# Search quadcopter for burning buildings

**Who and why**
A regional fire service's workshop will build this aircraft for its own stations. Crews now enter smoke-filled rooms without knowing whether anyone is inside. They need a small heat-shielded quadcopter that goes in first and finds people.

**Volume and cost**
- 50 a year, built to order
- Parts and materials: under €2,500 each
- Tooling: under €2,000 in all

**Flight**
- At least 5 minutes of hover on one pack
- Full thrust at least 1.8 times the weight, to hold its place in fire draughts
- Ready to fly: 1.7 kg at most
- In level forward flight, with propellers turning: 650 mm wide at most, for 750 mm doorways
- Height: 120 mm at most, for the vehicle's drawer

**Power**
- Uses the service's present packs: four-cell lithium polymer, 14.8 V, 2,200 mAh, 34 × 106 × 32 mm, 245 g, XT60 plug
- Peak draw about 780 W

**Search**
- Finds people in darkness and smoke
- Still measures distance ahead and height when nothing can be seen
- Sends live pictures to the crew outside

**Environment**
- Air at 100 °C for the whole flight, starting from 25 °C
- Passes of up to 10 s through air at 200 °C
- The pack stays below 60 °C
- Spray and soot stay out of the electronics (IPX4, IEC 60529)

**Handling and safety**
- Packs and any consumables are changed by hand, without tools
- On the ground, one control on the aircraft cuts all power
- In the air, heat or a knock on that control must not stop the motors

The designer's answer:

**What the brief turns into**

I budget 1,380 g, but the pieces add up to about 1.51 kg, so I size for that: 14.8 N, or 3.7 N a rotor in hover. Each motor seat must bear 8.7 N upward. The other load is heat: 100 °C outside and a pack that may not pass 60 °C.

**1. Propellers as large as the flight time asks**

Four 200 mm propellers stand on a 389 mm square, so the aircraft is 589 mm wide with the propellers turning. Propellers of 152 mm would save 48 mm. Their induced power is 1.3 times as high, though, which lifts the hover current from 18 to about 23 A and cuts the flight to 4.6 minutes.

Bought 2212 outrunners, wound for 1,100 rpm/V, drive them directly. Hover takes 0.049 N m against 0.08 rated, and full thrust 0.10 N m against 0.12 peak. Full thrust is 4 × 7.8 = 31 N. The propellers tighten themselves on their studs, so the motors coast; braking would unscrew them. The right-hand pair stands on 7 mm collars.

**2. Two tubes to each motor**

A single tube would rely on one joint against twist. Two converging tubes enter the hull 78 mm apart in plan and hold the mount square. The front arms' end tubes run above the level of the cameras, and the motor leads run inside the side tubes.

The tubes are phenolic laminate, 10 × 8 mm. Carbon would be stiffer, but it conducts and screens radio; the frame and deck are phenolic for the same reason. If one tube took all 8.7 N at 190 mm, it would see 1,650 N mm / 58 mm³ = 28 MPa at the hull socket's mouth, against roughly 100 MPa cold. The strength of tube and printed socket at 100 °C must still be checked.

**3. Arm joints that outlast hot glue**

Clamp screws would relax in printed sockets. Each tube end is bonded with epoxy and crossed by a 2 mm spring pin, which holds if the bond softens. Two converging tubes can't enter a mount in one push, so the hull's side sockets are 20 mm deeper than the seated tube needs. The tube slides back, the mount goes on, and the tube slides forward to its shoulder.

**4. A printed hull**

The tub, with its hood and eight angled sockets, is one PA12 powder print, 210 × 123 mm without the sockets, with 2.2 mm walls. Injection moulds would break the tooling limit. Cast in aluminium with the same walls, the tub, cover and sensor panel would shrug off the heat. At 2.7 times the density, though, their 0.29 kg grows by about 0.5 kg, and the aircraft passes 1.7 kg.

PA12 melts near 180 °C, so the hull survives 200 °C only briefly. At 50 W/m²K and 110 K difference, a wall of about 4,000 J/m²K warms by 1.4 K a second, or 14 K in 10 s.

**5. A closed lining inside**

Five millimetres of felt lines the bay; 2 mm lines the thermal camera's pocket. Outside, the felt would soak up spray. Over about 0.07 m² and 60 K it passes 0.045 / 0.005 × 0.07 × 60 = 38 W, or 14 kJ in six minutes. The electronics add an estimated 10 kJ. EPDM sheets, 1.5 mm thick, lie on the cool side and add heat capacity.

**6. Cooling without outside air**

A ventilating fan would blow 100 °C air over the pack. Instead, a 16 g carbon dioxide cartridge takes up about 16 × 0.26 = 4.2 kJ. It stands 21° nose down, so it feeds liquid. A copper tube carries the liquid at full pressure to eight fine outlets, where alone the pressure drops, so dry ice doesn't block the line.

The tube is 3 mm outside and 1 mm inside. At the burst disc's 207 bar its inner wall sees 20.7 × (1.5² + 0.5²) / (1.5² − 0.5²) = 26 MPa. Around a jet hole that may rise 2.5 times, to 65 MPa, near the yield of soft copper but far below its 200 MPa strength. Every tube needs a proof test. The disc blows overboard through a sealed duct.

Clamped at one end only, the tube would ring at about 130 Hz, close to the hover speed of 8,400 rpm, or 140 Hz. A rubber rest near its free end prevents that.

**7. A cover that seals and opens by hand**

Released gas leaves through a one-way vent with 300 mm² of opening. An estimated 1 kPa still lifts the cover with about 12 N over its 94 × 126 mm opening. Two toes and a tab hook the front under the hood; two thumb screws hold the tail. The 3 mm foam gasket is squeezed to 2 mm when the skirt lands on the rim.

**8. Seeing through smoke**

A thermal camera behind a silicon window finds people, and a stereo pair with a 60 mm baseline gives depth in clear air. A 60 GHz radar looks forward through felt and hull, and a second looks down. Neither needs a window in the hull.

**9. A stop that can't drop the aircraft**

A button that carried the full 53 A would be large and would need heavy leads to the tail. A small latching button controls two MOSFETs instead; they lose 53² × 0.0007 = 2 W. In the air the flight controller bridges the button. A printed fence stands 2 mm above it.

**Making**

- Hull, cover, sensor panel, mounts and cartridge cradle: PA12 powder prints. Tube bores are drilled to 10.2 mm, since printed bores vary.
- Arm tubes: sawn from stock. Pin holes are drilled at assembly through the sockets, since holes made apart would not line up.
- Frame and deck: 2 mm phenolic plate, routed.
- Felt, foam and rubber: cut flat; the wall, seam and pocket linings and the wall's rubber sheets are rolled, and the cover's lining is formed.
- Bezels, window ring, collars, spacers, needle and union: turned. Piercing head: milled aluminium. Camera bracket: aluminium sheet, cut and bent. Spray tube: bent copper. Power and switch boards: FR4.
- Bought: motors, propellers, speed controllers, cameras, radars, computer, radios, valve, cartridge.

**Assembly and service**

1. Set the inserts. Fit each arm dry, line up the motor seats on a flat plate, drill and ream, press in the pins, inject epoxy.
2. Fit the motors. Draw their leads into the bay, clip slit grommets over them and solder on the plugs above the hatch.
3. Fit the vent, the stop button and the antenna, then line the bay. Fit the radars and the finished sensor panel.
4. Lower in the electronics frame, then the gas unit, then the deck. The power leads plug in from above.
5. Fit pack, cartridge, cover and propellers.

A pack change needs two thumb screws, a strap and one plug. A new motor needs its plug soldered, and a broken tube must be unpinned and drilled out.

**Check against the brief**

- 50 a year: about one a week, with the workshop's hours still to be added up; the only forming tool is a simple pad for the cover's lining.
- Width: met, 589 of 650 mm before guards. Height: met, 106 of 120 mm.
- Mass: met by estimate at 1.51 of 1.7 kg, though 130 g over my own budget, and about 1.55 kg with guards; to be weighed.
- Hover: met by calculation in air at 20 °C, 2.2 Ah × 0.8 / 18 A = 5.9 minutes. Air at 100 °C takes 1.13 times the power and leaves about 5.2, or 5.2 / (1.55 / 1.51)^1.5 = 5.0 with 40 g of guards. That is no margin at all, so weight must come off before release; then to be flown.
- Thrust: met by calculation, 2.1 times the weight in air at 20 °C. At 100 °C the air is 0.79 times as dense, and motors of 1,000 rpm/V would leave about 1.7 times. Those of 1,100 rpm/V can turn 1.08 times as fast there on the same 780 W, which gives 31 × 0.79 × 1.08² = 28.6 N, or 1.9 times the weight with 40 g of propeller guards; to be measured at 100 °C with the guards on. In cool air they could draw more, so the flight controller reads the current from the speed controllers and caps the throttle at 53 A.
- Pack and supply: met; the given pack and plug fit, once a PET guard is taped under each pack. Peak draw is 53 A × 14.8 V, about 780 W.
- 100 °C for the whole flight: to be tested. After the gas, some 19 kJ remain for contents of about 0.6 kJ/K, which rise by 32 K to about 57 °C on average. That is close to the pack's limit, and the pack also heats itself, so its own peak must be worked out. It is also past the 50 °C that a full cartridge may reach, so the flight controller spends the gas before the probe on the piercing head reads 40 °C. Warm PA12 mounts may also creep; their bending under 8.7 N must be calculated, and the 3 mm plates thickened if it tilts the motors.
- 200 °C for 10 s: to be tested. A longer stay destroys the hull.
- IPX4 and soot: to be tested. The bay is gasketed; the motors are open.
- Search and live pictures: equipment fitted; range in smoke to be tested.
- Distance ahead and height without sight: two radars fitted; their range through hull and felt is to be measured.
- Tool-free changes: met by layout for pack and cartridge; the hand force that pierces a cartridge is to be tested.
- Ground stop and hold in the air: planned, but the switch board is drawn without its MOSFETs and hold circuit; these must be designed in, then tested.
- Cost: not costed; parts must be priced against €2,500 and tooling against €2,000. Printed shells, stock tube and plate, and catalogue motors serve it.
- Other weak spots: the model's propellers have no guards, one failed motor brings the aircraft down, and the phenolic arms' vibration is untested, with their natural frequency still to be compared with the rotors' speed. People lie and stand where it flies, so their safety is missed: before release each propeller must get a guard, whose shape and hold on its mount are still to be worked out, and for which the doorway limit leaves 30 mm a side; beyond about 40 g in all, the guards would push the hover at 100 °C under 5 minutes, so whether 10 g each makes a guard that stops a hand is to be tested. Since a failed motor drops it, crews must be trained to steer it round people, not over them. Smoke may hide people even from the thermal camera, so this hazard stays open: the fire service must be asked whether it can fly by that rule.

design.py (build123d, millimetres) builds the pieces and their assembly, and ends with product, the parts list, where each made piece names the folder of its shop programs. Its other words: bodies: what moves as one, the first standing still; joins: how the copies of a body hold; joints: a tree, each at 0 in the pose drawn; cables: drawn only; order: each copy with the way it comes from, and how far; show: about six seconds of the product at work; yearly: how many are made in a year; spec: the ratings, loads, sizes and flows of such a product; drives: what moves each axis; balances: it walks, flies, swims or balances; tolerances: datums, sizes and fits that matter, by piece. Part 1 of 4:

FILE: design.py
"""Heat-shielded search quadcopter for firefighters. The nose points to -y; left and right are the aircraft's own (left is +x)."""
import math
from functools import cache

from build123d import *


# Rotors: sign of x and y, sense seen from above, angle of the blades
ROTORS = {"front right": (-1, -1, 1, -24), "front left": (1, -1, -1, 33), "rear left": (1, 1, 1, 17), "rear right": (-1, 1, -1, 43)}
MOTOR_XY = 194.5  # a square pattern
SEAT_Z = 67

# Arms: a side tube to the tub's waist and an end tube to its nose or tail; stations count from the mount inward
TUBE_D = 10
TUBE_WALL, TUBE_LENGTH = 1, 180
SOCKET_D, MOUTH_R = 20, 4.3
SOCKET_PRINTED, SOCKET_BORE, PIN_PRINTED = 10.1, 10.2, 1.95  # the bores and pin holes are drawn as printed, and drilled to size
SOCKET_NEAR, SOCKET_FAR = 173, 191
LOW_Z, HIGH_Z = 61.6, 66.8
SIDE_PLAN, SIDE_RISE = 52, -3
END_PLAN, NOSE_RISE, TAIL_RISE = 34, 2.4, -3.9
SIDE_MOUTH, SIDE_CUT_X = 171, 56.2
END_MOUTH, END_DOME = 155, 186.5
MOUNT_SOCKET = {"side": 30, "end": 28}
TUBE_START = {"side": 11, "end": 4}
SLIDE_BACK = 20  # extra depth of the side sockets, used while the mounts are fitted dry; the end tubes stop on the floors of both their sockets
GLUE_PORT_D, GLUE_GROOVE_D, GLUE_GROOVE_W, GLUE_DEPTH = 1.6, 11, 2, 8  # epoxy is injected once an arm stands complete
PIN_D, PIN_L, PIN_EDGE = 2, 18, 7  # an upright spring pin crosses each socket, this far from its tube's end, and holds the tube if the bond softens; its hole is reamed through both at assembly
SIDE_BLEND = [(60.5, 15), (61.8, 10.5), (63.4, 7), (66, 4), (70, 1.4), (76.5, -0.8)]  # x, swell
NOSE_BLEND_R = 4
TAIL_BLEND = [(160, -0.6), (164, 0.4), (168, 2), (172, 4.8), (176, 8), (182, 10)]  # station, swell

# Motor mounts: u runs outward along the diagonal, v across it
PLATE_T, PLATE_TIP, PLATE_W, PLATE_ROOT = 3, 14, 25, 25
HORN_SAG, SCREW_ROOM, MOUNT_THROAT = 1.5, 7.4, 9.2
# Horns under the plate's edges: u, v, z, half height and half width of each section
LOW_HORN = [(-8, 13, -6.4, 6.2, 5.4), (3, 12.6, -5, 4.6, 3.2), (10.5, 12, -3.4, 3.1, 1.9), (13.8, 11.6, -1.9, 1.6, 1)]
HIGH_HORN = [(-9, 13, -3.2, 5.4, 5), (-2, 12.6, -3.3, 3.8, 3.2), (4, 12, -2.5, 2.3, 1.8), (8, 11.5, -1.6, 1.2, 0.8)]
MOTOR_CROSS = (19, 16)  # four M3 on the standard 16 x 19 cross of a 2212 outrunner
CLIP_HOLE, LEAD_SLOT_W, LEAD_SLOT_L = 9, 4.6, 3
SLEEVE_D = 4.2  # steel sleeves take the motor screws' preload off the plate

# Tub
TUB_R, TUB_H, TUB_FOOT_R = 61.5, 52, 5
TUB_END = 43.5  # centre of each round end
WALL, FLOOR = 2.2, 2
PRINT_PLAY, M3_WIDE, M2_WIDE = 0.4, 3.6, 2.6  # holes that outlast a print's tolerance
# Hood and cover: z, half width, radius of the nose, y of the tail
CROWN = [(51, 52.2, 61.3, 76), (56, 51.4, 61.2, 75.6), (61, 50.5, 60.5, 74.6), (66, 49.4, 59.3, 73), (70.5, 48, 57.7, 71),
         (74.5, 46.3, 56, 68.5), (78, 43.6, 54, 65), (80.6, 40.3, 51.5, 61), (82, 36.7, 48.6, 57), (82.5, 33, 45.5, 53)]
CROWN_CORNER, TAIL_CORNER = 16, 26
SEAM_Y, SEAM_GAP, LIP, LIP_T, LIP_ROOT = -62, 0.4, 5, 1.6, 6  # the cover laps over the hood
COVER_WALL, COVER_FOOT = 1.8, 3
GASKET_T, GASKET_GAP, GASKET_W = 3, 2, 3.4  # sponge, squeezed by a third when the cover's skirt lands on the rim
GASKET_BUTT = 1  # the gasket's ends are this much too long, and press on the hood's lip and its tape
TAPE_T, TAPE_GAP = 2, 1.4  # sponge tape at the seam and round the sensor panel
LAND_H = 4  # a land inside each foot of the cover follows the lip, and squeezes the seam's tape down to the rim
HATCH_X, HATCH_Y, HATCH_R = 47, 69, 21
# The cover comes off without tools: two toes and a tab hook into the hood, and two thumb screws hold its tail
COVER_SCREWS, EAR_D, EAR_H, EAR_ROOT = [(-39, 79), (39, 79)], 9, 8, (31, 68)
TOE_L, TOE_H, TOE_RAMP, COVER_SWING = 4.4, 6, (2, 1), 12
TAB_W, TAB_L, TAB_T, TAB_ROOT, TAB_RAMP, EAVE_T = 50, 3, 1.2, 1.4, (1, 0.4), 1.2  # the tab lies under the hood's eave, and holds the roof down on the seam's tape
RECESS_Y, RECESS_W, RECESS_FLARE, RECESS_TOP, RECESS_BLEND = -96.5, 21, 30, 73.5, 1.5
RADAR_HOLES = [(-4.4, 68), (4.4, 68)]
RADAR_Y, RADAR_SIZE, RADAR_POST_D, RADAR_EDGE = -71.8, 18, 6, 2.8  # on posts, behind the blanket
HEIGHT_RADAR_Y, HEIGHT_RADAR_Z = 60, 8.2  # a second radar looks down through the floor
PANEL_SCREWS = [(-7.5, -101.8), (7.5, -101.8)]
LEAD_WAY_Y, LEAD_WAY_D, LEAD_WAY_L, LEAD_WAY_R = 11, 7, 14, 14  # a swept bend from each side socket down into the tub
PHASE_D, GROMMET_D, GROMMET_PITCH_R = 1.8, 7.8, 1.5
ANTENNA_X, ANTENNA_W, ANTENNA_H = -52.4, 4, 11.5
ANTENNA_Y, ANTENNA_L, ANTENNA_STEM = 64, 6, 3
BUTTON_Y, BUTTON_D, BUTTON_HOLE, BUTTON_DEPTH = 88, 9.5, 7.5, 15
FENCE_D, FENCE_BORE, FENCE_H, FENCE_DRAIN = 20, 15.5, 9, 2  # a fence round the button, 2 higher than its top
VENT_Z, VENT_Y, VENT_STEM, VENT_D = 23, 105.4, 3, 26
VENT_OPENING, VENT_HUB, VENT_SPOKES, VENT_SPOKE_W = 23, 7, 6, 1.6  # 300 mm2 pass the 8 g a second of a cartridge at 50 C with about 1 kPa
BREATHER_Z, BREATHER_D, BREATHER_HOLE = 43.5, 10, 4  # lets air back in when the hull cools
# The barometer's line to the outside air ends in the right wall, round the corner from the vent
STATIC_Y, STATIC_Z, STATIC_D, STATIC_L, BAROMETER_AT = 40, 23.5, 1.5, 12, (-10.7, 7)

# Sensor panel
PANEL_W, PANEL_H, PANEL_Z, PANEL_GAP = 85.6, 24.8, 36, 0.6
PANEL_FOOT_X, PANEL_FOOT = 4.5, (3, 6, 0.4)
PANEL_BACK, SILL_H, BAND_W, PANEL_BOX_Y = -80, 2.4, 3, -78
EYE_X, EYE_Z, EYE_D, EYE_CLEAR = 30, 39.5, 15.5, 8.2  # 60 mm stereo baseline
THERMAL_Z, THERMAL_D, THERMAL_CLEAR = 38.8, 12.3, 9.7
CONE_THROAT, CONE_MOUTH, CONE_LAND = 7.4, 9, 0.2  # the bright ring before the flat window clears the camera's 71 degrees
EYE_FACE, THERMAL_FACE = -88.5, -104.5
POCKET_W, POCKET_H, POCKET_Z, POCKET_R, POCKET_Y, THIN_BLANKET = 26, 22, 36.2, 4, -98.8, 2  # the thermal camera's lined pocket
CORE_SIZE, CORE_L, CORE_BARREL, CORE_BOARD = 12, 6, 8, (21, 16)  # the thermal camera
BEZEL_T, BEZEL_LIP, GLUE_PLAY = 3, 1, 0.1
EYE_WINDOW, THERMAL_WINDOW, WINDOW_T = 10, 10.5, 1
DISH_R, DISH_DEPTH, DISH_SKEW = 26, 9, 0.025
CAMERA_TOP_SCREWS = [(-40.6, 46), (40.6, 46)]
CAMERA_SCREWS = CAMERA_TOP_SCREWS + [(-18, 31.8), (18, 31.8)]
THERMAL_SCREWS = [(-8.4, THERMAL_Z), (8.4, THERMAL_Z)]
CAMERA_LOW, MODULE_T, PILOT, PILOT_CLEAR, CAMERA_POST_D, LENS_D, CAMERA_NOTCH = 26, 1.2, 1.7, 2.4, 4.2, 12, 8
SHEET_T, BEND_R = 1, 1.5  # camera bracket
BRACKET_FLANGE, BRACKET_WINDOW, BRACKET_WINDOW_Z = 7, (40, 9.5), 41.5
TONGUE_W, TONGUE_HOLE = 4, 1.2  # a tongue in the bracket's window guides the capillary

# Motor, a bought 2212 outrunner: heights count from its seat
MOTOR_D, BASE_H, NOTCH_W, NOTCH_H, NOTCHES = 27.5, 4.6, 5, 3.7, 4
RING_D, RING_Z, CAP_Z, CAP_TOP, CAP_CHAMFER = 27, 5.7, 20.3, 25.3, 2.6
SPOKES, SPOKE_GAP, SPOKE_GAP_R, SPOKE_GAP_Z, BELL_ANGLE = 5, 8, 9.2, 20.8, 18
STUD_D, STUD_H, COLLAR_D, COLLAR_H = 5, 14, 8.3, 7  # M5 propeller stud
STUD_PITCH, RELIEF_D, RELIEF_W, COLLAR_BORE = 0.8, 3.9, 1.5, 5.2
WASHER_T = 0.5
STATOR_D, STATOR_BORE, STATOR_Z, STATOR_H, SLOTS, POLES = 22, 11, 6.4, 12, 12, 14
WINDING_OVER, AIR_GAP = 1.4, 0.25
LEAD_HOLE_D, LEAD_HOLE_R = 4.5, 10
HUB_SEAT_D, HUB_TOP, HUB_BORE, HUB_PLAY = 12.6, 16.7, 7.8, 0.04
BEARING_D, BEARING_W, SHAFT_D, BEARING_PLAY = 9, 4, 4, 0.02  # 684 ball bearings
RING_BORE, SPIGOT_Z, BOND_PLAY = 25.2, 18.8, 0.04
CAP_RECESS_D, CAP_BOSS_D, CAP_RECESS_Z, CAP_NECK_D, CAP_NOSE_D, CAP_NOSE_H = 22.8, 11.4, 21.5, 8, 5.5, 0.5
SHAFT_LOW, SHAFT_TOP, SHAFT_PRESS, CAP_BORE_TOP = -2.1, 23.1, 0.01, 23.6
SHIM_T, CLIP_T, CLIP_GROOVE_D, CLIP_GROOVE_W = 0.5, 0.6, 3.2, 0.65  # DIN 6799 clip
GRUB_Z, FLAT_R, FLAT_Z = 22.1, 1.7, 20.6
LEAD_IN = 0.3  # chamfer of bores and ends

# Propeller, a bought 8 x 4.5 inch moulding: radius, width, rise and thickness of each blade section
HUB_D, HUB_H, BLADE_Z = 12.5, 7, 3
BLADE_EDGE, BLADE_CREST = 0.25, 0.2  # thickness of the edges; how far the thickest line lies ahead of the middle, in chords
HUB_INSERT_D, HUB_INSERT_L, HUB_WAIST_D, HUB_WAIST_L = 7.5, 5.8, 6.3, 2  # the moulded-in M5 nut
BLADE = [(4, 9, 1.2, 2.6), (9, 10, 1.8, 2.4), (16, 12, 4.2, 2.3), (26, 16, 6.6, 2.1), (38, 19.5, 7.5, 1.9), (52, 21, 7.2, 1.7),
         (66, 19.5, 5.4, 1.4), (80, 15, 3.3, 1.1), (92, 9, 1.6, 0.7), (100, 3, 0.4, 0.4)]

# Heat shield: a closed lining round the bay
BLANKET, SHIELD_R, SHIELD_PLAY = 5, 59.2, 0.2
FLOOR_SHIELD_R, FLOOR_BOSS_D = 57.2, 9
# Cuts in the wall blanket, each filled by a socket, a boss or a vent: from and to along it (0 at the tail, positive to the left), lower and upper z
SHIELD_CUTS = [(side * a, side * b, z, TUB_H) for side in (1, -1) for a, b, z in ((15, 41, 38), (41, 52, 44), (111, 154, 40), (115, 128, 34), (137, 150, 34))] + [
    (-72, -63, 39, TUB_H), (-12, 12, 11, 35), (-2.5, 2.5, 35, 45.5), (-94.5, -90.5, STATIC_Z - 2, STATIC_Z + 2), (77, 88, 13.5, 35.5), (60, 77, 24, 38)]
DOME_TAPER, DOME_EDGE = 7, 14  # the cover's blanket
ARCH_X, ARCH_R, ARCH_REAR = 43, 12, -56.4  # the blanket under the seam
BULKHEAD_X, BULKHEAD_FOOT, BULKHEAD_HEAD, BULKHEAD_R = 44, 47, 40, 14  # the blankets across the nose and the hood
RIM_FRONT, RIM_NOTCH = -70.5, (8, 13)

STORE_T, STORE_TOP, STORE_RUNS = 1.5, 44, {"Left": (90, 198), "Right": (-198, -15)}  # from and to along the wall blanket
STORE_RADAR_WINDOW, STORE_RADAR_Y = 21, 66
ROOF_STORE, ROOF_STORE_R, ROOF_NOTCH_AT, ROOF_NOTCH_W = (61, 108), 5, (22, -19.5), 16  # notched over the cartridge's end

# Hexagonal frame, deck and what they carry
PLATE_CF, SPACER_D, SPACER_H, M3_CLOSE = 2, 7, 3, 3.2
FRAME_Z, FRAME_Y, FRAME_LENGTH, FRAME_WAIST, FRAME_END = 10, -10, 120, 44, 36
FRAME_WINDOWS = [(0, -51, 15), (0, 0, 13), (-10, 33, 10)]  # x, y and radius of each six-sided window
FRAME_SHIFT = 14  # the frame is lowered this far back, then slid under the hood
POSTS = [(-15, -26), (-28, 40), (5, 40), (5, -24)]  # the last one also carries the switch board
POST_H, POST_STUD = 22, 8
STACK = [(x, y) for x in (-15.25, 15.25) for y in (-15.25, 15.25)]  # 30.5 mm flight stack
BOARD_T, BOARD_X, BOARD_FRONT, BOARD_REAR, BOARD_CORNER, DAMPER_H, DAMPER_STUD = 1.6, 19.5, -20, 33.5, 3, 8, 6
BATTERY_PADS = [(8.5, 29.8), (15.3, 29.8)]  # plus, minus
# The switch board's two leads plug into the power board from above; the poles differ in size, so that they can't be crossed
BULLETS, BULLET_WALL, BULLET_H, BULLET_HEAD, BULLET_CUP = (3.5, 4), 0.9, 9, 5.2, (4.8, 4.5)
BULLET_BENDS = [(14, 40), (24, 24)]  # where each lead turns toward its plug
ESC_PAD_X, ESC_PAD_YS = 16.8, (3, 8.5)  # plus, minus
BATTERY_WIRE_HOLE, ESC_WIRE_HOLE = 3, 1.75
LINK_AT, FEED_AT, PROBES_AT, VALVE_AT = (-2, 23), (12.5, 23.5), (-2.5, 30.3), (-14, 30.3)  # sockets of the power board
ESC_X, ESC_Y, ESC_SIZE, ESC_TIE_X = 31.5, 17, (22, 30, 7), 34
MR30_X, MR30_SIZE, MR30_NOSE = 39.8, (5.3, 12, 6), 4  # each motor's three-pole plug, on top of its controller
TIE_W, TIE_T, TIE_SLOT = 2.5, 1, (4, 2)
COMPUTER_Y, COMPUTER_SIZE, M25_HOLE = -51, (65, 38), 2.7
COMPUTER_HOLES = [(x, y) for x in (-29, 29) for y in (-15.5, 15.5)]
SENSOR_SOCKET_XS, SENSOR_SOCKET_Y = (25, 30), -48  # on both sides of the computer, under the open hatch
MODULE_H, SINK_H, SOCKET_H, FAN_SIZE, FAN_H = 3.4, 8, 3.4, 20, 6
# The deck's open notches pass every lead, and leave the two power plugs in reach
DECK_OUTLINE = [(-37, -40), (0, -40), (0, -29.5), (37, -29.5), (37, -19), (21, -19), (21, 1.5), (28.6, 1.5), (28.6, -9), (37, -9), (37, 14), (10.5, 14), (-1, 22),
                (-1, 35.5), (10.5, 35.5), (10.5, 56), (-37, 56)]
DECK_CORNER, DECK_WINDOWS = 3.5, [(-21, 20, 7), (-27, -28, 7)]  # gas enters the battery pad's channel by one window, and leaves by the other
BATTERY_X, BATTERY_SIZE = -20, (34, 106, 32)  # off the middle, where it balances the gas unit
PAD_SIZE, PAD_Y, PAD_T, PAD_NOTCH, PAD_CHANNEL = (34, 88), 5, 2, 7, 9
STRAP_W, STRAP_T, GUARD_W, GUARD_T = 16, 1.2, 37, 1
PROBE_SIZE, BATTERY_PROBE_AT, FLOOR_PROBE_AT = (5, 6, 2), (-14, 45), (18, 66)
VIDEO_AT, VIDEO_SIZE, VIDEO_SINK_H = (-22, 66), (20, 28, 8), 6  # on the floor's heat store, under a jet
RECEIVER_AT, RECEIVER_SIZE = (18, 42), (18, 11, 4)  # on the frame
PATCH_AT, PATCH_SIZE = (18, 82), (20, 8, 1)

# Switch board: takes the battery's plug, and cuts the whole supply when the arming button opens on the ground
SWITCH_X, SWITCH_Y = (1, 36.5), (-28, 0)
SWITCH_SCREWS = [POSTS[-1], (32.5, -24), (32.5, -4)]
SWITCH_PADS, BUTTON_SOCKET_AT = [(25.5, -3.3), (33, -14.5)], (7.2, -3.2)  # plus, minus
PLUG_X, PLUG_Y, PLUG_SIZE, PLUG_NOSE, PLUG_PITCH = 20, -36, (15.6, 16, 8.2), 7, 7.2  # XT60, with its mouth at PLUG_Y
SOCKET_PIN_Y, SOCKET_PIN_HOLE, SOCKET_REAR = PLUG_Y + 16.4, 2.7, PLUG_Y + 18.3  # XT60PW-M
SOCKET_TAB_Y, SOCKET_TAB_PITCH, SOCKET_TAB_SLOT = SOCKET_PIN_Y - 6, 13.5, (1.7, 0.6)

# Carbon dioxide cooling; the head's own sizes count from the mouth of its cartridge port
HEAD_SCREW_ZS = (18, 31)
GALLERY_AT, HEAD_SCREW_Y = (22, 64, 31), 50
HEAD_TILT = 21  # the cartridge stands nose down: it feeds liquid, and its end rises above the rim, into the hand
HEAD_X, HEAD_HALF, HEAD_L, HEAD_CORNER, LUG_T = (-8, 21), 8, 28.5, 2, 10
LUG_FOOT = [(10, -21.5), (16, -21.5)]
DOWELS, DOWEL_D, DOWEL_L, DOWEL_DEPTH, DOWEL_PLAY = [(4, 4), (18.5, -12)], 3, 8, 5, 0.2
DOWEL_FLOAT = 0.4  # the second dowel stands in a slot, this much longer each way along the line between the two
HEAD_PAD_T, HEAD_PAD_RIM, DUCT_D, DUCT_WALL, DUCT_SEAL, DUCT_SEAL_DEPTH = 3, 4, 9, 2, (10, 1.5), 1.15  # the burst disc blows overboard
# 3/8-24 UNF of a 16 g cartridge: the tap runs two pitches past the seated nose
PORT_D, PORT_PITCH, PORT_DRILL, PORT_ENTRY, PORT_THREAD, PORT_DEPTH = 9.525, 1.058, 8.5, 8.5, 10.7, 12.3
SEAL_D, SEAL_BORE, SEAL_T = 8.7, 5, 4.8  # gripped by the port; squeezed by 0.4 when the needle breaks through, and by 1 in the end
NEEDLE_SEAT, NEEDLE_SEAT_L, NEEDLE_D, NEEDLE_L, NEEDLE_BORE = 3, 4, 2, 5, 1
POINT_D, POINT_L, POINT_TAPER, POINT_SLANT, POINT_LAND = 1.7, 1.8, 1, 27, 0.05
GALLERY_Y, GALLERY_D, PASSAGE_D = 21, 2, 1.6
M5_DRILL, M5_DEPTH, M3_DRILL, M3_DEPTH = 4.2, 6.2, 2.5, 7
CARTRIDGE_D, CARTRIDGE_L, CARTRIDGE_NECK, VALVE_D, VALVE_L, VALVE_PORT, NIPPLE_L = 22, 88, 10, 12, 22, 7.5, 5
UNION_HEX, UNION_BODY_L, UNION_CUP, UNION_NIPPLE, UNION_BORE = 7, 4.5, 3.5, 6.5, 2
SPRAY_D, SPRAY_WALL, SPRAY_BEND, SPRAY_STUB, SPRAY_RUN, SPRAY_HOLE_D = 3, 1, 6, 6, 100, 0.85
# The tube carries liquid at the cartridge's pressure, which drops only in the eight outlets: 1/32 inch capillaries that take an eighth of the flow each
CAPILLARY_D, JET_BORE, JET_L, CAPILLARY_BORE, CAPILLARY_SEAT, CAPILLARY_BEND = 0.8, 0.13, 3, 0.18, 2.5, 6
# Jets, along the run and turned up from +x: video link, both rear speed controllers, battery, both front speed controllers, computer
SPRAY_JETS = [(4, 270), (32, 348), (35, 235), (38, 90), (75, 235), (78, 346), (96, 330)]
CAPILLARY_Z, CAPILLARY_KNEES, CAPILLARY_GAP = 41, (-48, -62), 3  # the eighth runs from the tube's end to just behind the thermal camera
REST_Y, REST_SIZE, REST_GRIP, REST_MOUTH = -32, (8, 6, 4), 2.7, 2.2  # 14 ahead of the flight controller
CRADLE_Y, CRADLE_SIZE, CRADLE_PITCH, CRADLE_PILOT_L, CRADLE_HOLE, LINER_W = 7, (21, 9, 14), 15, 5.2, 2.7, 14

# Levels that follow from the sizes above
SHIELD_Z = FLOOR + BLANKET
STORE_Z = SHIELD_Z + STORE_T
FRAME_TOP = FRAME_Z + PLATE_CF
BOARD_Z = FRAME_TOP + SPACER_H
BOARD_TOP = BOARD_Z + BOARD_T
CONTROLLER_Z = BOARD_TOP + DAMPER_H
DECK_Z = FRAME_TOP + POST_H
DECK_TOP = DECK_Z + PLATE_CF
COVER_Z = TUB_H + GASKET_GAP
ROOF_Z = CROWN[-1][0]
PANEL_LOW, PANEL_TOP = PANEL_Z - PANEL_H / 2, PANEL_Z + PANEL_H / 2
LIP_INSET = COVER_WALL + TAPE_GAP
BAND_GROOVE = TAPE_GAP - PANEL_GAP
CAMERA_Y = PANEL_BACK + BLANKET
THERMAL_BOARD_Y = POCKET_Y + THIN_BLANKET + CORE_L
LEDGE_Z = TUB_H - WALL
SWITCH_Z = DECK_TOP + SPACER_H
SWITCH_TOP = SWITCH_Z + BOARD_T
HEAD = Pos(*GALLERY_AT) * Rot(-HEAD_TILT, 0, 0) * Pos(0, -GALLERY_Y, 0)
CARTRIDGE_AXIS = Plane(HEAD * Pos(0, PORT_ENTRY, 0) * Rot(90, 0, 0))
CRADLE_SCREWS = [(GALLERY_AT[0] + side * CRADLE_PITCH / 2, CRADLE_Y) for side in (-1, 1)]
MOTOR_SCREW_XY = [(MOTOR_CROSS[0] / 2, 0), (0, MOTOR_CROSS[1] / 2), (-MOTOR_CROSS[0] / 2, 0), (0, -MOTOR_CROSS[1] / 2)]
HEIGHT_RADAR_HOLES = [(x, HEIGHT_RADAR_Y) for x, _ in RADAR_HOLES]

UP = (Align.CENTER, Align.CENTER, Align.MIN)
DOWN = (Align.CENTER, Align.CENTER, Align.MAX)


# Construction geometry

def tube_axis(kind, sy, sx=1):
    """Plane at the outer end of a mount's socket; its z runs along the tube to the tub, its x is level."""
    if kind == "side":
        x, y, z, plan, rise = SOCKET_FAR, SOCKET_NEAR, LOW_Z, SIDE_PLAN, SIDE_RISE
    else:
        x, y, plan = SOCKET_NEAR, SOCKET_FAR, END_PLAN
        z, rise = (HIGH_Z, NOSE_RISE) if sy < 0 else (LOW_Z, TAIL_RISE)
    plan, rise = math.radians(plan), math.radians(rise)
    way = Vector(-sx * math.cos(plan) * math.cos(rise), -sy * math.sin(plan) * math.cos(rise), math.sin(rise))
    return Plane((sx * x, sy * y, z), x_dir=Vector(0, 0, 1).cross(way), z_dir=way)


def station(axis, s):
    return axis.origin + axis.z_dir * s


def lead_way(sx, sy):
    """Plane where the motor leads leave the side tube's bore; its z runs down into the tub."""
    axis = tube_axis("side", sy, sx)
    return Plane(station(axis, (sy * LEAD_WAY_Y - axis.origin.Y) / axis.z_dir.Y), x_dir=(0, 1, 0), z_dir=(-sx, 0, -1))


def diagonal(sx, sy):
    """The directions u and v of a mount; v points to its side socket."""
    return Vector(sx, sy, 0).normalized(), Vector(sx, -sy, 0).normalized()


def motor_turn(sx, sy):
    """Each motor is turned so that its leads leave toward the side socket."""
    return Rot(0, 0, math.degrees(math.atan2(-sy, sx)) - 45)


def facing(y):
    """Plane across the aircraft at y, with x and z as its coordinates; its normal points forward."""
    return Plane.XZ.offset(-y)


def rod(axis, d, start, end):
    return Solid.make_cylinder(d / 2, end - start, axis.offset(start))


def slab(x0, x1, y0, y1, z0, z1):
    return Solid.make_box(x1 - x0, y1 - y0, z1 - z0, Plane((x0, y0, z0)))


def drilled(axis, d, depth):
    """A drill's hole along the plane's z, with its 118 degree point."""
    return rod(axis, d, 0, depth) + Solid.make_cone(d / 2, 0, d / 2 / math.tan(math.radians(59)), axis.offset(depth))


def section(points):
    """The half section of a turned piece, from (radius, z) points."""
    return Face(Wire.make_polygon([(r, 0, z) for r, z in points]))


def crown_rows(inset):
    """The rows of the hood and cover, moved inward square to the skin."""
    rows = []
    for k, (z, half, nose, tail) in enumerate(CROWN):
        below, above = CROWN[max(k - 1, 0)], CROWN[min(k + 1, len(CROWN) - 1)]
        lean = math.atan2(below[1] - above[1], above[0] - below[0]) if k < len(CROWN) - 1 else math.pi / 2
        step = inset * math.cos(lean)
        rows.append((z - inset * math.sin(lean), half - step, nose - step, tail - step))
    return rows


@cache
def crown(inset=0):
    """The hood and the cover as one body."""
    with BuildPart() as body:
        for z, half, nose, tail in crown_rows(inset):
            cheek = -TUB_END - math.sqrt(nose**2 - half**2)
            with BuildSketch(Plane.XY.offset(z)) as level:
                with BuildLine():
                    Polyline((half, cheek), (half, tail), (-half, tail), (-half, cheek))
                    ThreePointArc((-half, cheek), (0, -TUB_END - nose), (half, cheek))
                make_face()
                fillet(level.vertices().group_by(Axis.Y)[0], CROWN_CORNER)
                fillet(level.vertices().group_by(Axis.Y)[-1], TAIL_CORNER - (CROWN[0][1] - half) / 2)
        loft()
    return body.part


def arch(outer, inner, front, rear):
    """A band across the crown at its seam, between two insets from the skin."""
    with BuildPart() as band:
        for inset, mode in ((outer, Mode.ADD), (inner, Mode.SUBTRACT)):
            flank = [(half, z) for z, half, *_ in crown_rows(inset)]
            with BuildSketch(facing(rear)):
                with BuildLine():
                    Spline(*flank)
                    Spline(*[(-x, z) for x, z in flank])
                    for x, z in (flank[0], flank[-1]):
                        Line((x, z), (-x, z))
                make_face()
            extrude(amount=rear - front, dir=(0, -1, 0), mode=mode)
        split(bisect_by=Plane.XY.offset(TUB_H), keep=Keep.TOP)
    return band.part


def hatch(front, grow=0):
    """Outline of the opening under the cover."""
    with BuildSketch() as outline:
        with Locations((0, front)):
            Rectangle(2 * (HATCH_X + grow), HATCH_Y + grow - front, align=(Align.CENTER, Align.MIN))
        fillet(outline.vertices().group_by(Axis.Y)[-1], HATCH_R + grow)
    return outline.sketch


@cache
def dishes(behind=0):
    """The scoops that give the stereo lenses their field of view, as bodies to cut away."""
    def depth(dx, dz):
        wall = -TUB_END - math.sqrt(TUB_R**2 - (EYE_X + dx) ** 2)
        fade = math.cos(min(math.hypot(dx, dz) / DISH_R, 1) * math.pi / 2) ** 2
        return wall + DISH_DEPTH * (1 - DISH_SKEW * dx) * fade - 0.3 + behind
    steps = [DISH_R * k / 8 for k in range(-8, 9)]
    floor = Face.make_surface_from_array_of_points([[Vector(EYE_X + dx, depth(dx, dz), EYE_Z + dz) for dx in steps] for dz in steps], tol=0.05)
    left = Solid.extrude(floor, (0, -40, 0))
    return [left, left.mirror(Plane.YZ)]


def recess():
    """The hollow in the hood's brow, in front of the radar."""
    reach = 12
    with BuildPart() as hollow:
        with BuildSketch(Plane.XY.offset(TUB_H)) as plan:
            with Locations((0, RECESS_Y - reach / 2)):
                Trapezoid(RECESS_W + 2 * reach * math.tan(math.radians(RECESS_FLARE)), reach, 90 - RECESS_FLARE)
            fillet(plan.vertices().group_by(Axis.Y)[-1], 3)
        extrude(amount=RECESS_TOP - TUB_H)
        fillet(hollow.faces().sort_by(Axis.Z)[-1].edges().filter_by(lambda e: e.center().Y > RECESS_Y - reach + 1), 2)
    return hollow.part


def socket(axis, start, end, mouth):
    """A socket between two stations, with its mouth rounded."""
    with BuildPart() as sleeve:
        with BuildSketch(axis.offset(start)):
            Circle(SOCKET_D / 2)
        extrude(amount=end - start)
        fillet(sleeve.edges().filter_by(GeomType.CIRCLE).sort_by_distance(station(axis, mouth))[0], MOUTH_R)
    return sleeve.part


def socket_hole(axis, mouth, bottom):
    """The mouth of a tube's bore, facing inward, and its depth."""
    return Plane(station(axis, mouth), x_dir=axis.x_dir, z_dir=axis.z_dir * (bottom - mouth)), abs(bottom - mouth)


def socket_bore(inward, depth):
    """A tube's bore, with a lead-in, and with a port and a groove that spread the epoxy round the tube."""
    groove = station(inward, GLUE_DEPTH)
    with BuildPart() as bore:
        add(drilled(inward, SOCKET_PRINTED, depth))
        add(Solid.make_cone(SOCKET_PRINTED / 2 + 0.4, SOCKET_PRINTED / 2, 0.4, inward))
        add(rod(inward, GLUE_GROOVE_D, GLUE_DEPTH - GLUE_GROOVE_W / 2, GLUE_DEPTH + GLUE_GROOVE_W / 2))
        add(rod(Plane(groove, z_dir=(0, 0, 1)), GLUE_PORT_D, 0, SOCKET_D / 2 + 1))
    return bore.part


def lead_bend(sx, sy):
    """The swept way from a side tube's bore into the tub."""
    way, axis = lead_way(sx, sy), tube_axis("side", sy, sx)
    start = way.origin - axis.z_dir * LEAD_WAY_R
    with BuildPart() as bend:
        with BuildLine():
            FilletPolyline(start, way.origin, station(way, LEAD_WAY_L + 1), radius=LEAD_WAY_R)
        with BuildSketch(Plane(start, z_dir=axis.z_dir)):
            Circle(LEAD_WAY_D / 2)
        sweep()
    return bend.part


def tub_holes():
    ends = {"side": (SIDE_MOUTH, SLIDE_BACK), "end": (END_MOUTH, 0)}
    return [socket_hole(tube_axis(kind, sy, sx), mouth, TUBE_START[kind] + TUBE_LENGTH + extra) for sx, sy, *_ in ROTORS.values() for kind, (mouth, extra) in ends.items()]


def mount_axes(sx, sy):
    return {kind: Plane(Pos(-sx * MOTOR_XY, -sy * MOTOR_XY, -SEAT_Z) * tube_axis(kind, sy, sx).location) for kind in MOUNT_SOCKET}


def mount_holes(sx, sy):
    return [socket_hole(axis, MOUNT_SOCKET[kind], TUBE_START[kind]) for kind, axis in mount_axes(sx, sy).items()]


def pin_hole(axis, s):
    """The mouth of a cross pin's hole, on top of its socket, facing down."""
    return Plane(station(axis, s) + axis.y_dir * SOCKET_D / 2, x_dir=axis.x_dir, z_dir=-axis.y_dir)


def arm_pins(sx, sy, along):
    return [pin_hole(tube_axis(kind, sy, sx), start + along) for kind, start in TUBE_START.items()]


def tub_pins():
    return [hole for sx, sy, *_ in ROTORS.values() for hole in arm_pins(sx, sy, TUBE_LENGTH - PIN_EDGE)]


def mount_pins(sx, sy):
    return [pin_hole(axis, TUBE_START[kind] + PIN_EDGE) for kind, axis in mount_axes(sx, sy).items()]


def side_blend(sy):
    """The flare that carries a side socket into the wall, up to the rim."""
    axis = tube_axis("side", sy)
    with BuildPart() as flare:
        for x, swell in SIDE_BLEND:
            with BuildSketch(Plane(station(axis, (x - axis.origin.X) / axis.z_dir.X), x_dir=(0, 0, 1), z_dir=(1, 0, 0))):
                Ellipse(SOCKET_D / 2 + swell, SOCKET_D / 2 / abs(axis.z_dir.X) + 0.8 * swell)
        loft()
        split(bisect_by=Plane.XY.offset(TUB_H), keep=Keep.BOTTOM)
    return flare.part


def end_socket(sy):
    """A nose or tail socket, with its domed root."""
    axis = tube_axis("end", sy)
    return socket(axis, END_MOUTH, END_DOME, END_MOUTH) + Solid.make_sphere(SOCKET_D / 2, axis.offset(END_DOME), angle1=0)


def tail_blend():
    """The flare under a tail socket."""
    axis = tube_axis("end", 1)
    with BuildPart() as flare:
        for s, swell in TAIL_BLEND:
            with BuildSketch(Plane(station(axis, s) - axis.y_dir * (swell / 2 + 0.5), x_dir=axis.y_dir, z_dir=axis.z_dir)):
                Ellipse(SOCKET_D / 2 + swell / 2 - 0.1, SOCKET_D / 2 - 0.6 + swell / 8)
        loft()
    return flare.part


def both_sides(shape):
    return [shape, shape.mirror(Plane.YZ)]


@cache
def tub_skin():
    """The outside of the tub and its hood, without the sockets."""
    with BuildPart() as skin:
        with BuildSketch():
            SlotCenterToCenter(2 * TUB_END, 2 * TUB_R, rotation=90)
        extrude(amount=TUB_H)
        fillet(skin.edges().group_by(Axis.Z)[0], TUB_FOOT_R)
        add(crown().split(facing(SEAM_Y), keep=Keep.TOP))
        add(dishes(), mode=Mode.SUBTRACT)
    return skin.part


def tub_room():
    """The room inside the tub and the hood, with the hatch"""
    with BuildPart() as room:
        with BuildSketch(Plane.XY.offset(FLOOR)):
            SlotCenterToCenter(2 * TUB_END, 2 * (TUB_R - WALL), rotation=90)
        extrude(amount=TUB_H - WALL - FLOOR)
        fillet(room.edges().group_by(Axis.Z)[0], 2)
        add(crown(WALL) & slab(-TUB_R, TUB_R, RECESS_Y + WALL, SEAM_Y + 1, TUB_H, ROOF_Z))
        with BuildSketch(Plane.XY.offset(TUB_H - 2 * WALL)):
            add(hatch(PANEL_BOX_Y))
        extrude(amount=2 * WALL)
        add(dishes(WALL + 0.2), mode=Mode.SUBTRACT)
        half = PANEL_W / 2 + TAPE_GAP + WALL
        add(slab(-half, half, -2 * TUB_R, PANEL_BOX_Y, PANEL_LOW - TAPE_GAP - WALL, TUB_H), mode=Mode.SUBTRACT)
    return room.part


def toes(play, inset):
    """The cover's two toes, which run on from its walls and have a ramp to lead them in; with play, their pockets in the hood."""
    root, tip, top = SEAM_Y + SEAM_GAP, SEAM_Y + SEAM_GAP - TOE_L - play, TUB_H + TOE_H
    ramp = [(tip, top)] if play else [(tip, top - TOE_RAMP[1]), (tip + TOE_RAMP[0], top)]
    with BuildPart() as pair:
        with BuildSketch(Plane.YZ):
            Polygon((root, TUB_H + SEAM_GAP - play), (tip, TUB_H + SEAM_GAP - play), *ramp, (root, top), align=None)
        extrude(amount=TUB_R, both=True)
        add(arch(-play, inset, tip - 1, root + 1), mode=Mode.INTERSECT)
    return pair.part


def tab():
    """Runs forward from under the cover's roof, with a ramp to lead it in."""
    edge, top = SEAM_Y + SEAM_GAP, ROOF_Z - EAVE_T
    root, tip = edge + TAB_ROOT, edge - TAB_L
    with BuildPart() as blade:
        with BuildSketch(Plane.YZ):
            Polygon((root, top), (tip + TAB_RAMP[0], top), (tip, top - TAB_RAMP[1]), (tip, top - TAB_T), (root, top - TAB_T), align=None)
        extrude(amount=TAB_W / 2, both=True)
    return blade.part


def lands():
    """The faces inside the cover's two feet that press on the seam's tape."""
    with BuildPart() as pair:
        add(arch(COVER_WALL / 2, COVER_WALL, SEAM_Y + SEAM_GAP, SEAM_Y + LIP))
        split(bisect_by=Plane.XY.offset(TUB_H + LAND_H), keep=Keep.BOTTOM)
    return pair.part


# Shell

def make_tub():
    wall_screws, duct = [(HEAD_SCREW_Y, z) for z in HEAD_SCREW_ZS], GALLERY_AT[1:]
    dowels = [tuple((HEAD * Pos(0, y, z)).position)[1:] for y, z in DOWELS]
    head_face = Plane.YZ.offset(GALLERY_AT[0] + HEAD_X[1])
    with BuildPart() as tub:
        add(tub_skin())
        # the nose sockets, blended into the hood
        add(end_socket(-1))
        fillet(tub.edges(Select.NEW).sort_by(SortBy.LENGTH), NOSE_BLEND_R)
        split(bisect_by=Plane.YZ)
        mirror(about=Plane.YZ)
        for flare in (side_blend(-1), side_blend(1), tail_blend()):
            add(both_sides(flare))
        add(tub_room() - both_sides(end_socket(-1)), mode=Mode.SUBTRACT)
        # the tail and side sockets, and a boss for each motor's leads
        add(both_sides(end_socket(1)))
        for sy in (-1, 1):
            side = tube_axis("side", sy)
            add(both_sides(socket(side, SIDE_MOUTH, SIDE_MOUTH + 65, SIDE_MOUTH).split(Plane.YZ.offset(SIDE_CUT_X), keep=Keep.TOP)))
            add(both_sides(rod(lead_way(1, sy), LEAD_WAY_D + 4, 5, LEAD_WAY_L)))
        add(recess(), mode=Mode.SUBTRACT)
        fillet(tub.edges(Select.NEW).filter_by_position(Axis.Z, TUB_H + 0.1, ROOF_Z), RECESS_BLEND)
        # lip under the cover's front edge
        add(arch(WALL / 2, LIP_INSET + LIP_T, SEAM_Y - LIP_ROOT, SEAM_Y))
        add(arch(LIP_INSET, LIP_INSET + LIP_T, SEAM_Y, SEAM_Y + LIP))
        add(toes(SEAM_GAP, COVER_WALL + SEAM_GAP), mode=Mode.SUBTRACT)
        # slot of the cover's tab, as deep as the lip, so that the tab can swing in it
        add(slab(-TAB_W / 2 - SEAM_GAP, TAB_W / 2 + SEAM_GAP, SEAM_Y - TAB_L, SEAM_Y, ROOF_Z - LIP_INSET, ROOF_Z - EAVE_T), mode=Mode.SUBTRACT)
        # bosses for the frame, cover, radars and vents
        for places, d, top in ((POSTS, FLOOR_BOSS_D, SHIELD_Z), (HEIGHT_RADAR_HOLES, RADAR_POST_D, HEIGHT_RADAR_Z)):
            with BuildSketch(Plane.XY.offset(FLOOR)):
                with Locations(*places):
                    Circle(d / 2)
            extrude(amount=top - FLOOR)
        with BuildSketch(Plane.XY.offset(TUB_H)):
            with Locations(*COVER_SCREWS):
                Circle(4)
        extrude(amount=-7.5)
        with BuildSketch(facing(RADAR_Y)):
            with Locations(*RADAR_HOLES):
                Circle(RADAR_POST_D / 2)
        extrude(amount=RADAR_Y - RECESS_Y - 1)
        with BuildSketch(facing(VENT_Y)):
            for z, d in ((VENT_Z, VENT_D), (BREATHER_Z, BREATHER_D)):
                with Locations((0, z)):
                    Circle(d / 2 + 1)
        extrude(amount=WALL + 1)
        # fence round the arming button, with a drain to the tail
        with BuildSketch(Plane.XY.offset(TUB_H)):
            with Locations((0, BUTTON_Y)):
                Circle(FENCE_D / 2)
                Circle(FENCE_BORE / 2, mode=Mode.SUBTRACT)
        extrude(amount=FENCE_H)
        add(slab(-FENCE_DRAIN / 2, FENCE_DRAIN / 2, BUTTON_Y, BUTTON_Y + FENCE_D, TUB_H, TUB_H + FENCE_DRAIN), mode=Mode.SUBTRACT)
        # pad of the piercing head, which stands off the wall on the two screws' shared boss and the relief duct
        with BuildSketch(head_face):
            Polygon(wall_screws[0], dowels[1], duct, dowels[0], align=None)
            offset(amount=HEAD_PAD_RIM)
            with Locations(duct):
                Circle(DUCT_SEAL[0] / 2 + DUCT_SEAL[1] + DUCT_WALL)
        extrude(amount=HEAD_PAD_T)
        with BuildSketch(head_face):
            SlotCenterPoint((HEAD_SCREW_Y, sum(HEAD_SCREW_ZS) / 2), wall_screws[0], 2 * HEAD_PAD_RIM - 0.4)
        extrude(amount=TUB_R - head_face.origin.X)
        with BuildSketch(head_face):
            with Locations(duct):
                Circle(DUCT_D / 2 + DUCT_WALL)
        extrude(amount=TUB_R - 1 - head_face.origin.X)
        # pocket of the sensor panel, with a groove for its seal and a sill to stop on
        half = PANEL_W / 2 + PANEL_GAP
        add(slab(-half, half, -2 * TUB_R, PANEL_BACK, PANEL_LOW - PANEL_GAP, PANEL_TOP + PANEL_GAP), mode=Mode.SUBTRACT)
        add(slab(-half, half, PANEL_BACK, PANEL_BACK + 3, PANEL_LOW - PANEL_GAP + SILL_H, PANEL_TOP + PANEL_GAP), mode=Mode.SUBTRACT)
        add(slab(-half - BAND_GROOVE, half + BAND_GROOVE, PANEL_BACK - BAND_W, PANEL_BACK, PANEL_LOW - TAPE_GAP, PANEL_TOP + TAPE_GAP), mode=Mode.SUBTRACT)
        # bores of the tubes, holes of their pins, and the ways of the motor leads
        for hole in tub_holes():
            add(socket_bore(*hole), mode=Mode.SUBTRACT)
        add([rod(hole, PIN_PRINTED, -1, SOCKET_D + 0.5) for hole in tub_pins()], mode=Mode.SUBTRACT)
        for sx, sy, *_ in ROTORS.values():
            add(lead_bend(sx, sy), mode=Mode.SUBTRACT)
        # holes for heat-set inserts
        for z, places, d, depth in ((SHIELD_Z, POSTS, 4, 5.2), (TUB_H, COVER_SCREWS, 4, 6.2), (HEIGHT_RADAR_Z, HEIGHT_RADAR_HOLES, 3, 4)):
            with BuildSketch(Plane.XY.offset(z)):
                with Locations(*places):
                    Circle(d / 2)
            extrude(amount=-depth, mode=Mode.SUBTRACT)
        for d, depth in ((3, 4), (2.2, RADAR_Y - RECESS_Y + 1)):
            with BuildSketch(facing(RADAR_Y)):
                with Locations(*RADAR_HOLES):
                    Circle(d / 2)
            extrude(amount=depth, mode=Mode.SUBTRACT)
        # through holes
        with BuildSketch(Plane.XY.offset(TUB_H)):
            with Locations(*PANEL_SCREWS):
                Circle(M2_WIDE / 2)
            with Locations((0, BUTTON_Y)):
                Circle(BUTTON_HOLE / 2)
            with Locations((ANTENNA_X, ANTENNA_Y)):
                Circle((ANTENNA_STEM + PRINT_PLAY) / 2)
        extrude(amount=-4, mode=Mode.SUBTRACT)
        with BuildSketch(head_face):
            with Locations(*wall_screws):
                Circle(M3_WIDE / 2)
            with Locations(duct):
                Circle(DUCT_D / 2)
        extrude(amount=TUB_R - head_face.origin.X + 0.5, mode=Mode.SUBTRACT)
        with BuildSketch(head_face):
            with Locations(dowels[0]):
                Circle((DOWEL_D + DOWEL_PLAY) / 2)
            along = (Vector(dowels[1]) - Vector(dowels[0])).normalized()
            SlotCenterPoint(dowels[1], Vector(dowels[1]) + along * DOWEL_FLOAT, DOWEL_D + DOWEL_PLAY)
        extrude(amount=HEAD_PAD_T + 1, mode=Mode.SUBTRACT)
        with BuildSketch(head_face):
            with Locations(duct):
                Circle(DUCT_SEAL[0] / 2 + DUCT_SEAL[1])
        extrude(amount=DUCT_SEAL_DEPTH, mode=Mode.SUBTRACT)
        with BuildSketch(facing(VENT_Y)):
            with Locations((0, VENT_Z)):
                Circle(VENT_OPENING / 2)
                Circle(VENT_HUB / 2, mode=Mode.SUBTRACT)
                with PolarLocations(VENT_OPENING / 4, VENT_SPOKES):
                    Rectangle(VENT_OPENING / 2 + 1, VENT_SPOKE_W, mode=Mode.SUBTRACT)
                Circle(VENT_STEM / 2)
            with Locations((0, BREATHER_Z)):
                Circle(BREATHER_HOLE / 2)
        extrude(amount=2 * WALL, mode=Mode.SUBTRACT)
        add(rod(Plane((-TUB_R, STATIC_Y, STATIC_Z), z_dir=(1, 0, 0)), STATIC_D + 2 * GLUE_PLAY, -1, 2 * WALL), mode=Mode.SUBTRACT)
    return tub.part

def make_cover():
    """The service cover, behind the hood"""
    with BuildPart() as room:
        add(crown(COVER_WALL))
        with BuildSketch(Plane.XY.offset(COVER_Z + COVER_FOOT)):
            with Locations((0, SEAM_Y + LIP + SEAM_GAP)):
                Rectangle(2 * TUB_R, 4 * TUB_R, align=(Align.CENTER, Align.MIN))
            add(hatch(SEAM_Y), mode=Mode.SUBTRACT)
        extrude(amount=-2 * COVER_FOOT, mode=Mode.SUBTRACT)
    with BuildPart() as cover:
        add(crown())
        add(slab(-TUB_R, TUB_R, SEAM_Y + SEAM_GAP, 2 * TUB_R, TUB_H, 2 * TUB_H), mode=Mode.INTERSECT)
        # ears for the thumb screws
        with BuildSketch(Plane.XY.offset(TUB_H)):
            for x, y in COVER_SCREWS:
                SlotCenterPoint((Vector(x, y) + (math.copysign(EAR_ROOT[0], x), EAR_ROOT[1])) / 2, (x, y), EAR_D)
            with Locations(*COVER_SCREWS):
                Circle(M3_WIDE / 2, mode=Mode.SUBTRACT)
        extrude(amount=EAR_H)
        add(room.part, mode=Mode.SUBTRACT)
        # recess of the gasket, which is bonded in
        with BuildSketch(Plane.XY.offset(TUB_H)):
            add(hatch(SEAM_Y + LIP, GASKET_W + SEAM_GAP / 2))
        extrude(amount=GASKET_GAP, mode=Mode.SUBTRACT)
        add([toes(0, COVER_WALL), tab(), lands()])
    return cover.part


def make_cover_gasket():
    with BuildPart() as gasket:
        with BuildSketch():
            add(hatch(SEAM_Y + LIP - GASKET_BUTT, GASKET_W))
            add(hatch(SEAM_Y), mode=Mode.SUBTRACT)
        extrude(amount=GASKET_T)
    return gasket.part


def make_seam_tape():
    return arch(LIP_INSET - TAPE_T, LIP_INSET, SEAM_Y + LIP - BAND_W, SEAM_Y + LIP)


def pocket(inset=0):
    """Outline of the thermal camera's pocket, with heights as fitted."""
    with BuildSketch() as outline:
        with Locations((0, POCKET_Z)):
            RectangleRounded(POCKET_W - 2 * inset, POCKET_H - 2 * inset, POCKET_R - inset)
    return outline.sketch


def make_sensor_panel():
    eyes = [(-EYE_X, EYE_Z), (EYE_X, EYE_Z)]
    with BuildPart() as panel:
        add(tub_skin())
        add(slab(-PANEL_W / 2, PANEL_W / 2, -2 * TUB_R, PANEL_BACK, PANEL_LOW, PANEL_TOP), mode=Mode.INTERSECT)
        # pads that the two fixing screws draw against the tub, and their inserts
        with BuildSketch(Plane.XY.offset(PANEL_TOP)):
            with Locations(*PANEL_SCREWS):
                Circle(2.5)
        extrude(amount=PANEL_GAP)
        with BuildSketch(Plane.XY.offset(PANEL_TOP + PANEL_GAP)):
            with Locations(*PANEL_SCREWS):
                Circle(1.5)
        extrude(amount=-4, mode=Mode.SUBTRACT)
        # the foot that keeps the lower gap even
        with Locations((PANEL_FOOT_X, THERMAL_FACE + PANEL_FOOT[1] / 2, PANEL_LOW)):
            Box(*PANEL_FOOT, align=DOWN)
        # posts that carry the stereo camera behind the panel's blanket
        with BuildSketch(facing(CAMERA_Y)):
            with Locations(*CAMERA_SCREWS):
                Circle(CAMERA_POST_D / 2)
        extrude(amount=BLANKET)
        # seats of the three bezels, and bores for the lenses behind them
        for places, d, face, bore in ((eyes, EYE_D, EYE_FACE, 12.6), ([(0, THERMAL_Z)], THERMAL_D, THERMAL_FACE, 9)):
            with BuildSketch(facing(face + BEZEL_T)):
                with Locations(*places):
                    Circle((d + PRINT_PLAY) / 2)
            extrude(amount=20, mode=Mode.SUBTRACT)
            with BuildSketch(facing(PANEL_BACK)):
                with Locations(*places):
                    Circle(bore / 2)
            extrude(amount=30, mode=Mode.SUBTRACT)
        # pocket of the thermal camera, and two slim posts that carry it through the lining
        with BuildSketch(facing(PANEL_BACK)):
            add(pocket())
        extrude(amount=PANEL_BACK - POCKET_Y, mode=Mode.SUBTRACT)
        with BuildSketch(facing(THERMAL_BOARD_Y)):
            with Locations(*THERMAL_SCREWS):
                Circle(CAMERA_POST_D / 2)
        extrude(amount=THERMAL_BOARD_Y - POCKET_Y)
        # pilot holes; the two in the upper corners go through
        for y, places, depth in ((CAMERA_Y, CAMERA_TOP_SCREWS, 20), (CAMERA_Y, CAMERA_SCREWS[2:], 6), (THERMAL_BOARD_Y, THERMAL_SCREWS, 6)):
            with BuildSketch(facing(y)):
                with Locations(*places):
                    Circle(PILOT / 2)
            extrude(amount=depth, mode=Mode.SUBTRACT)
    return panel.part


def bezel_profile(seat, clear, window):
    r, bore = (seat - GLUE_PLAY) / 2, (window + GLUE_PLAY) / 2
    return [(bore, 0), (r - 0.2, 0), (r, 0.2), (r, BEZEL_T - 0.2), (r - 0.2, BEZEL_T), (clear / 2, BEZEL_T), (clear / 2, BEZEL_T - BEZEL_LIP), (bore, BEZEL_T - BEZEL_LIP)]


def make_eye_bezel():
    with BuildPart() as bezel:
        revolve(section(bezel_profile(EYE_D, EYE_CLEAR, EYE_WINDOW)), Axis.Z)
    return bezel.part


def make_thermal_bezel():
    with BuildPart() as bezel:
        revolve(section(bezel_profile(THERMAL_D, THERMAL_CLEAR, THERMAL_WINDOW)), Axis.Z)
    return bezel.part


def make_window_ring():
    """The bright cone in the thermal bezel's mouth, which shades the rim of the window."""
    r = (THERMAL_CLEAR - GLUE_PLAY) / 2
    with BuildPart() as cone:
        revolve(section([(CONE_THROAT / 2, 0), (r, 0), (r, BEZEL_LIP), (CONE_MOUTH / 2, BEZEL_LIP), (CONE_THROAT / 2, CONE_LAND)]), Axis.Z)
    return cone.part


def bracket_holes():
    """The camera bracket's screw holes and window, with heights as fitted."""
    with BuildSketch() as holes:
        with Locations((0, BRACKET_WINDOW_Z)):
            RectangleRounded(*BRACKET_WINDOW, 2)
        with Locations((0, CAPILLARY_Z)):
            Circle(TONGUE_W / 2, mode=Mode.SUBTRACT)
            Rectangle(TONGUE_W, BRACKET_WINDOW[1], align=(Align.CENTER, Align.MAX), mode=Mode.SUBTRACT)
            Circle(TONGUE_HOLE / 2)
        with Locations(*CAMERA_SCREWS):
            Circle(PILOT_CLEAR / 2)
    return holes.sketch


def make_camera_bracket():
    """An angle that keeps the stereo board straight; it stands on y = 0, with heights as fitted"""
    with BuildPart() as bracket:
        with BuildSketch(Plane.YZ) as angle:
            Polygon((0, CAMERA_LOW), (BRACKET_FLANGE, CAMERA_LOW), (BRACKET_FLANGE, CAMERA_LOW + SHEET_T), (SHEET_T, CAMERA_LOW + SHEET_T),
                    (SHEET_T, PANEL_TOP), (0, PANEL_TOP), align=None)
            fillet(angle.vertices().sort_by_distance((SHEET_T, CAMERA_LOW + SHEET_T, 0))[0], BEND_R)
            fillet(angle.vertices().sort_by_distance((0, CAMERA_LOW, 0))[0], BEND_R + SHEET_T)
        extrude(amount=PANEL_W / 2, both=True)
        with BuildSketch(facing(SHEET_T)):
            add(bracket_holes())
        extrude(amount=SHEET_T, mode=Mode.SUBTRACT)
    return bracket.part


# Arms

def make_arm_tube():
    with BuildPart() as tube:
        with BuildSketch():
            Circle(TUBE_D / 2)
            Circle(TUBE_D / 2 - TUBE_WALL, mode=Mode.SUBTRACT)
        extrude(amount=TUBE_LENGTH)
        with BuildSketch(Plane.XZ):
            with Locations((0, PIN_EDGE), (0, TUBE_LENGTH - PIN_EDGE)):
                Circle(PIN_D / 2)
        extrude(amount=TUBE_D, both=True, mode=Mode.SUBTRACT)
    return tube.part


def motor_mount(sx, sy):
    """A mount about its motor's seat: two sockets, the plate, and a horn from each socket to a corner of the plate."""
    (u, v), up = diagonal(1, sy), Vector(0, 0, 1)
    axes = mount_axes(1, sy)
    top, screws = Plane((0, 0, 0), x_dir=u, z_dir=up), [(motor_turn(sx, sy) * Pos(x, y)).position for x, y in MOTOR_SCREW_XY]
    with BuildPart() as mount:
        for axis, flank in zip(axes.values(), (1, -1)):
            high = axis.origin.Z > -PLATE_T
            with BuildPart() as horn:
                with BuildSketch(Plane(station(axis, 1) - up * HORN_SAG, x_dir=axis.y_dir, z_dir=axis.z_dir)):
                    Circle(SOCKET_D / 2 - HORN_SAG - 0.1)
                for along, across, z, half_height, half_width in HIGH_HORN if high else LOW_HORN:
                    with BuildSketch(Plane(u * along + v * flank * across + up * z, x_dir=up, z_dir=-u)):
                        Ellipse(half_height, half_width)
                loft()
                if not high:  # a low bore runs out in a scoop toward the screws, with a channel for the leads
                    add(rod(Plane(station(axis, 0.5), z_dir=u - v * flank * 0.8), MOUNT_THROAT + 0.6, -4, SOCKET_D), mode=Mode.SUBTRACT)
                    add(rod(axis, LEAD_SLOT_W + 1.6, -20, 2), mode=Mode.SUBTRACT)
        with BuildSketch(top) as plate:
            with Locations((PLATE_TIP, 0)):
                Rectangle(PLATE_TIP + PLATE_ROOT, PLATE_W, align=(Align.MAX, Align.CENTER))
            fillet(plate.vertices().group_by(Axis.X)[-1], 0.6)
        extrude(amount=-PLATE_T)
        if high:  # a high bore runs out forward
            add(rod(Plane(station(axis, 0.5), z_dir=(0.1, -1, 0)), MOUNT_THROAT + 0.4, -4, SOCKET_D), mode=Mode.SUBTRACT)
        # room for the motor above the plate, and for its screws below
        Cylinder(MOTOR_D / 2 + 0.5, SOCKET_D, align=UP, mode=Mode.SUBTRACT)
        with BuildSketch(Plane.XY.offset(-PLATE_T)):
            with Locations(*screws):
                Circle(SCREW_ROOM / 2)
        extrude(amount=-SOCKET_D, mode=Mode.SUBTRACT)
        for kind, axis in axes.items():
            add(socket(axis, 0, MOUNT_SOCKET[kind], MOUNT_SOCKET[kind]))
        for (kind, axis), hole in zip(axes.items(), mount_holes(1, sy)):
            add([socket_bore(*hole), rod(axis, MOUNT_THROAT, -1.5, TUBE_START[kind] + 1)], mode=Mode.SUBTRACT)
        add([rod(hole, PIN_PRINTED, -1, SOCKET_D + 0.5) for hole in mount_pins(1, sy)], mode=Mode.SUBTRACT)
        # holes for the screws' sleeves, the shaft's clip and the leads
        with BuildSketch():
            with Locations(*screws):
                Circle((SLEEVE_D + GLUE_PLAY) / 2)
            Circle(CLIP_HOLE / 2)
            SlotCenterPoint(v * (LEAD_HOLE_R + 0.3) - u * LEAD_SLOT_L / 2, v * LEAD_HOLE_R, LEAD_SLOT_W)
        extrude(amount=-PLATE_T - 1.5, mode=Mode.SUBTRACT)
        if sx < 0:
            mirror(about=Plane.YZ, mode=Mode.REPLACE)
    return mount.part


def make_front_right_mount():
    return motor_mount(-1, -1)


def make_front_left_mount():
    return motor_mount(1, -1)


def make_rear_left_mount():
    return motor_mount(1, 1)


def make_rear_right_mount():
    return motor_mount(-1, 1)


# Motors and propellers, which are bought complete and balanced

def make_motor_base():
    seat, hub, c = (BEARING_D + BEARING_PLAY) / 2, (STATOR_BORE - HUB_PLAY) / 2, LEAD_IN
    with BuildPart() as base:
        revolve(section([(seat + c, 0), (MOTOR_D / 2, 0), (MOTOR_D / 2, BASE_H), (HUB_SEAT_D / 2, BASE_H), (HUB_SEAT_D / 2, STATOR_Z), (hub, STATOR_Z),
                         (hub, HUB_TOP - c), (hub - c, HUB_TOP), (seat + c, HUB_TOP), (seat, HUB_TOP - c), (seat, HUB_TOP - BEARING_W),
                         (HUB_BORE / 2, HUB_TOP - BEARING_W), (HUB_BORE / 2, BEARING_W), (seat, BEARING_W), (seat, c)]), Axis.Z)
        # notches and holes for cooling air and the leads
        with BuildSketch():
            with PolarLocations(LEAD_HOLE_R + NOTCH_W / 2, NOTCHES, 45):
                SlotCenterToCenter(NOTCH_W, NOTCH_W)
        extrude(amount=NOTCH_H, mode=Mode.SUBTRACT)
        with BuildSketch():
            with PolarLocations(LEAD_HOLE_R, NOTCHES, 45):
                Circle(LEAD_HOLE_D / 2)
            with Locations(*MOTOR_SCREW_XY):
                Circle(1.5)  # M3
        extrude(amount=BASE_H, mode=Mode.SUBTRACT)
    return base.part
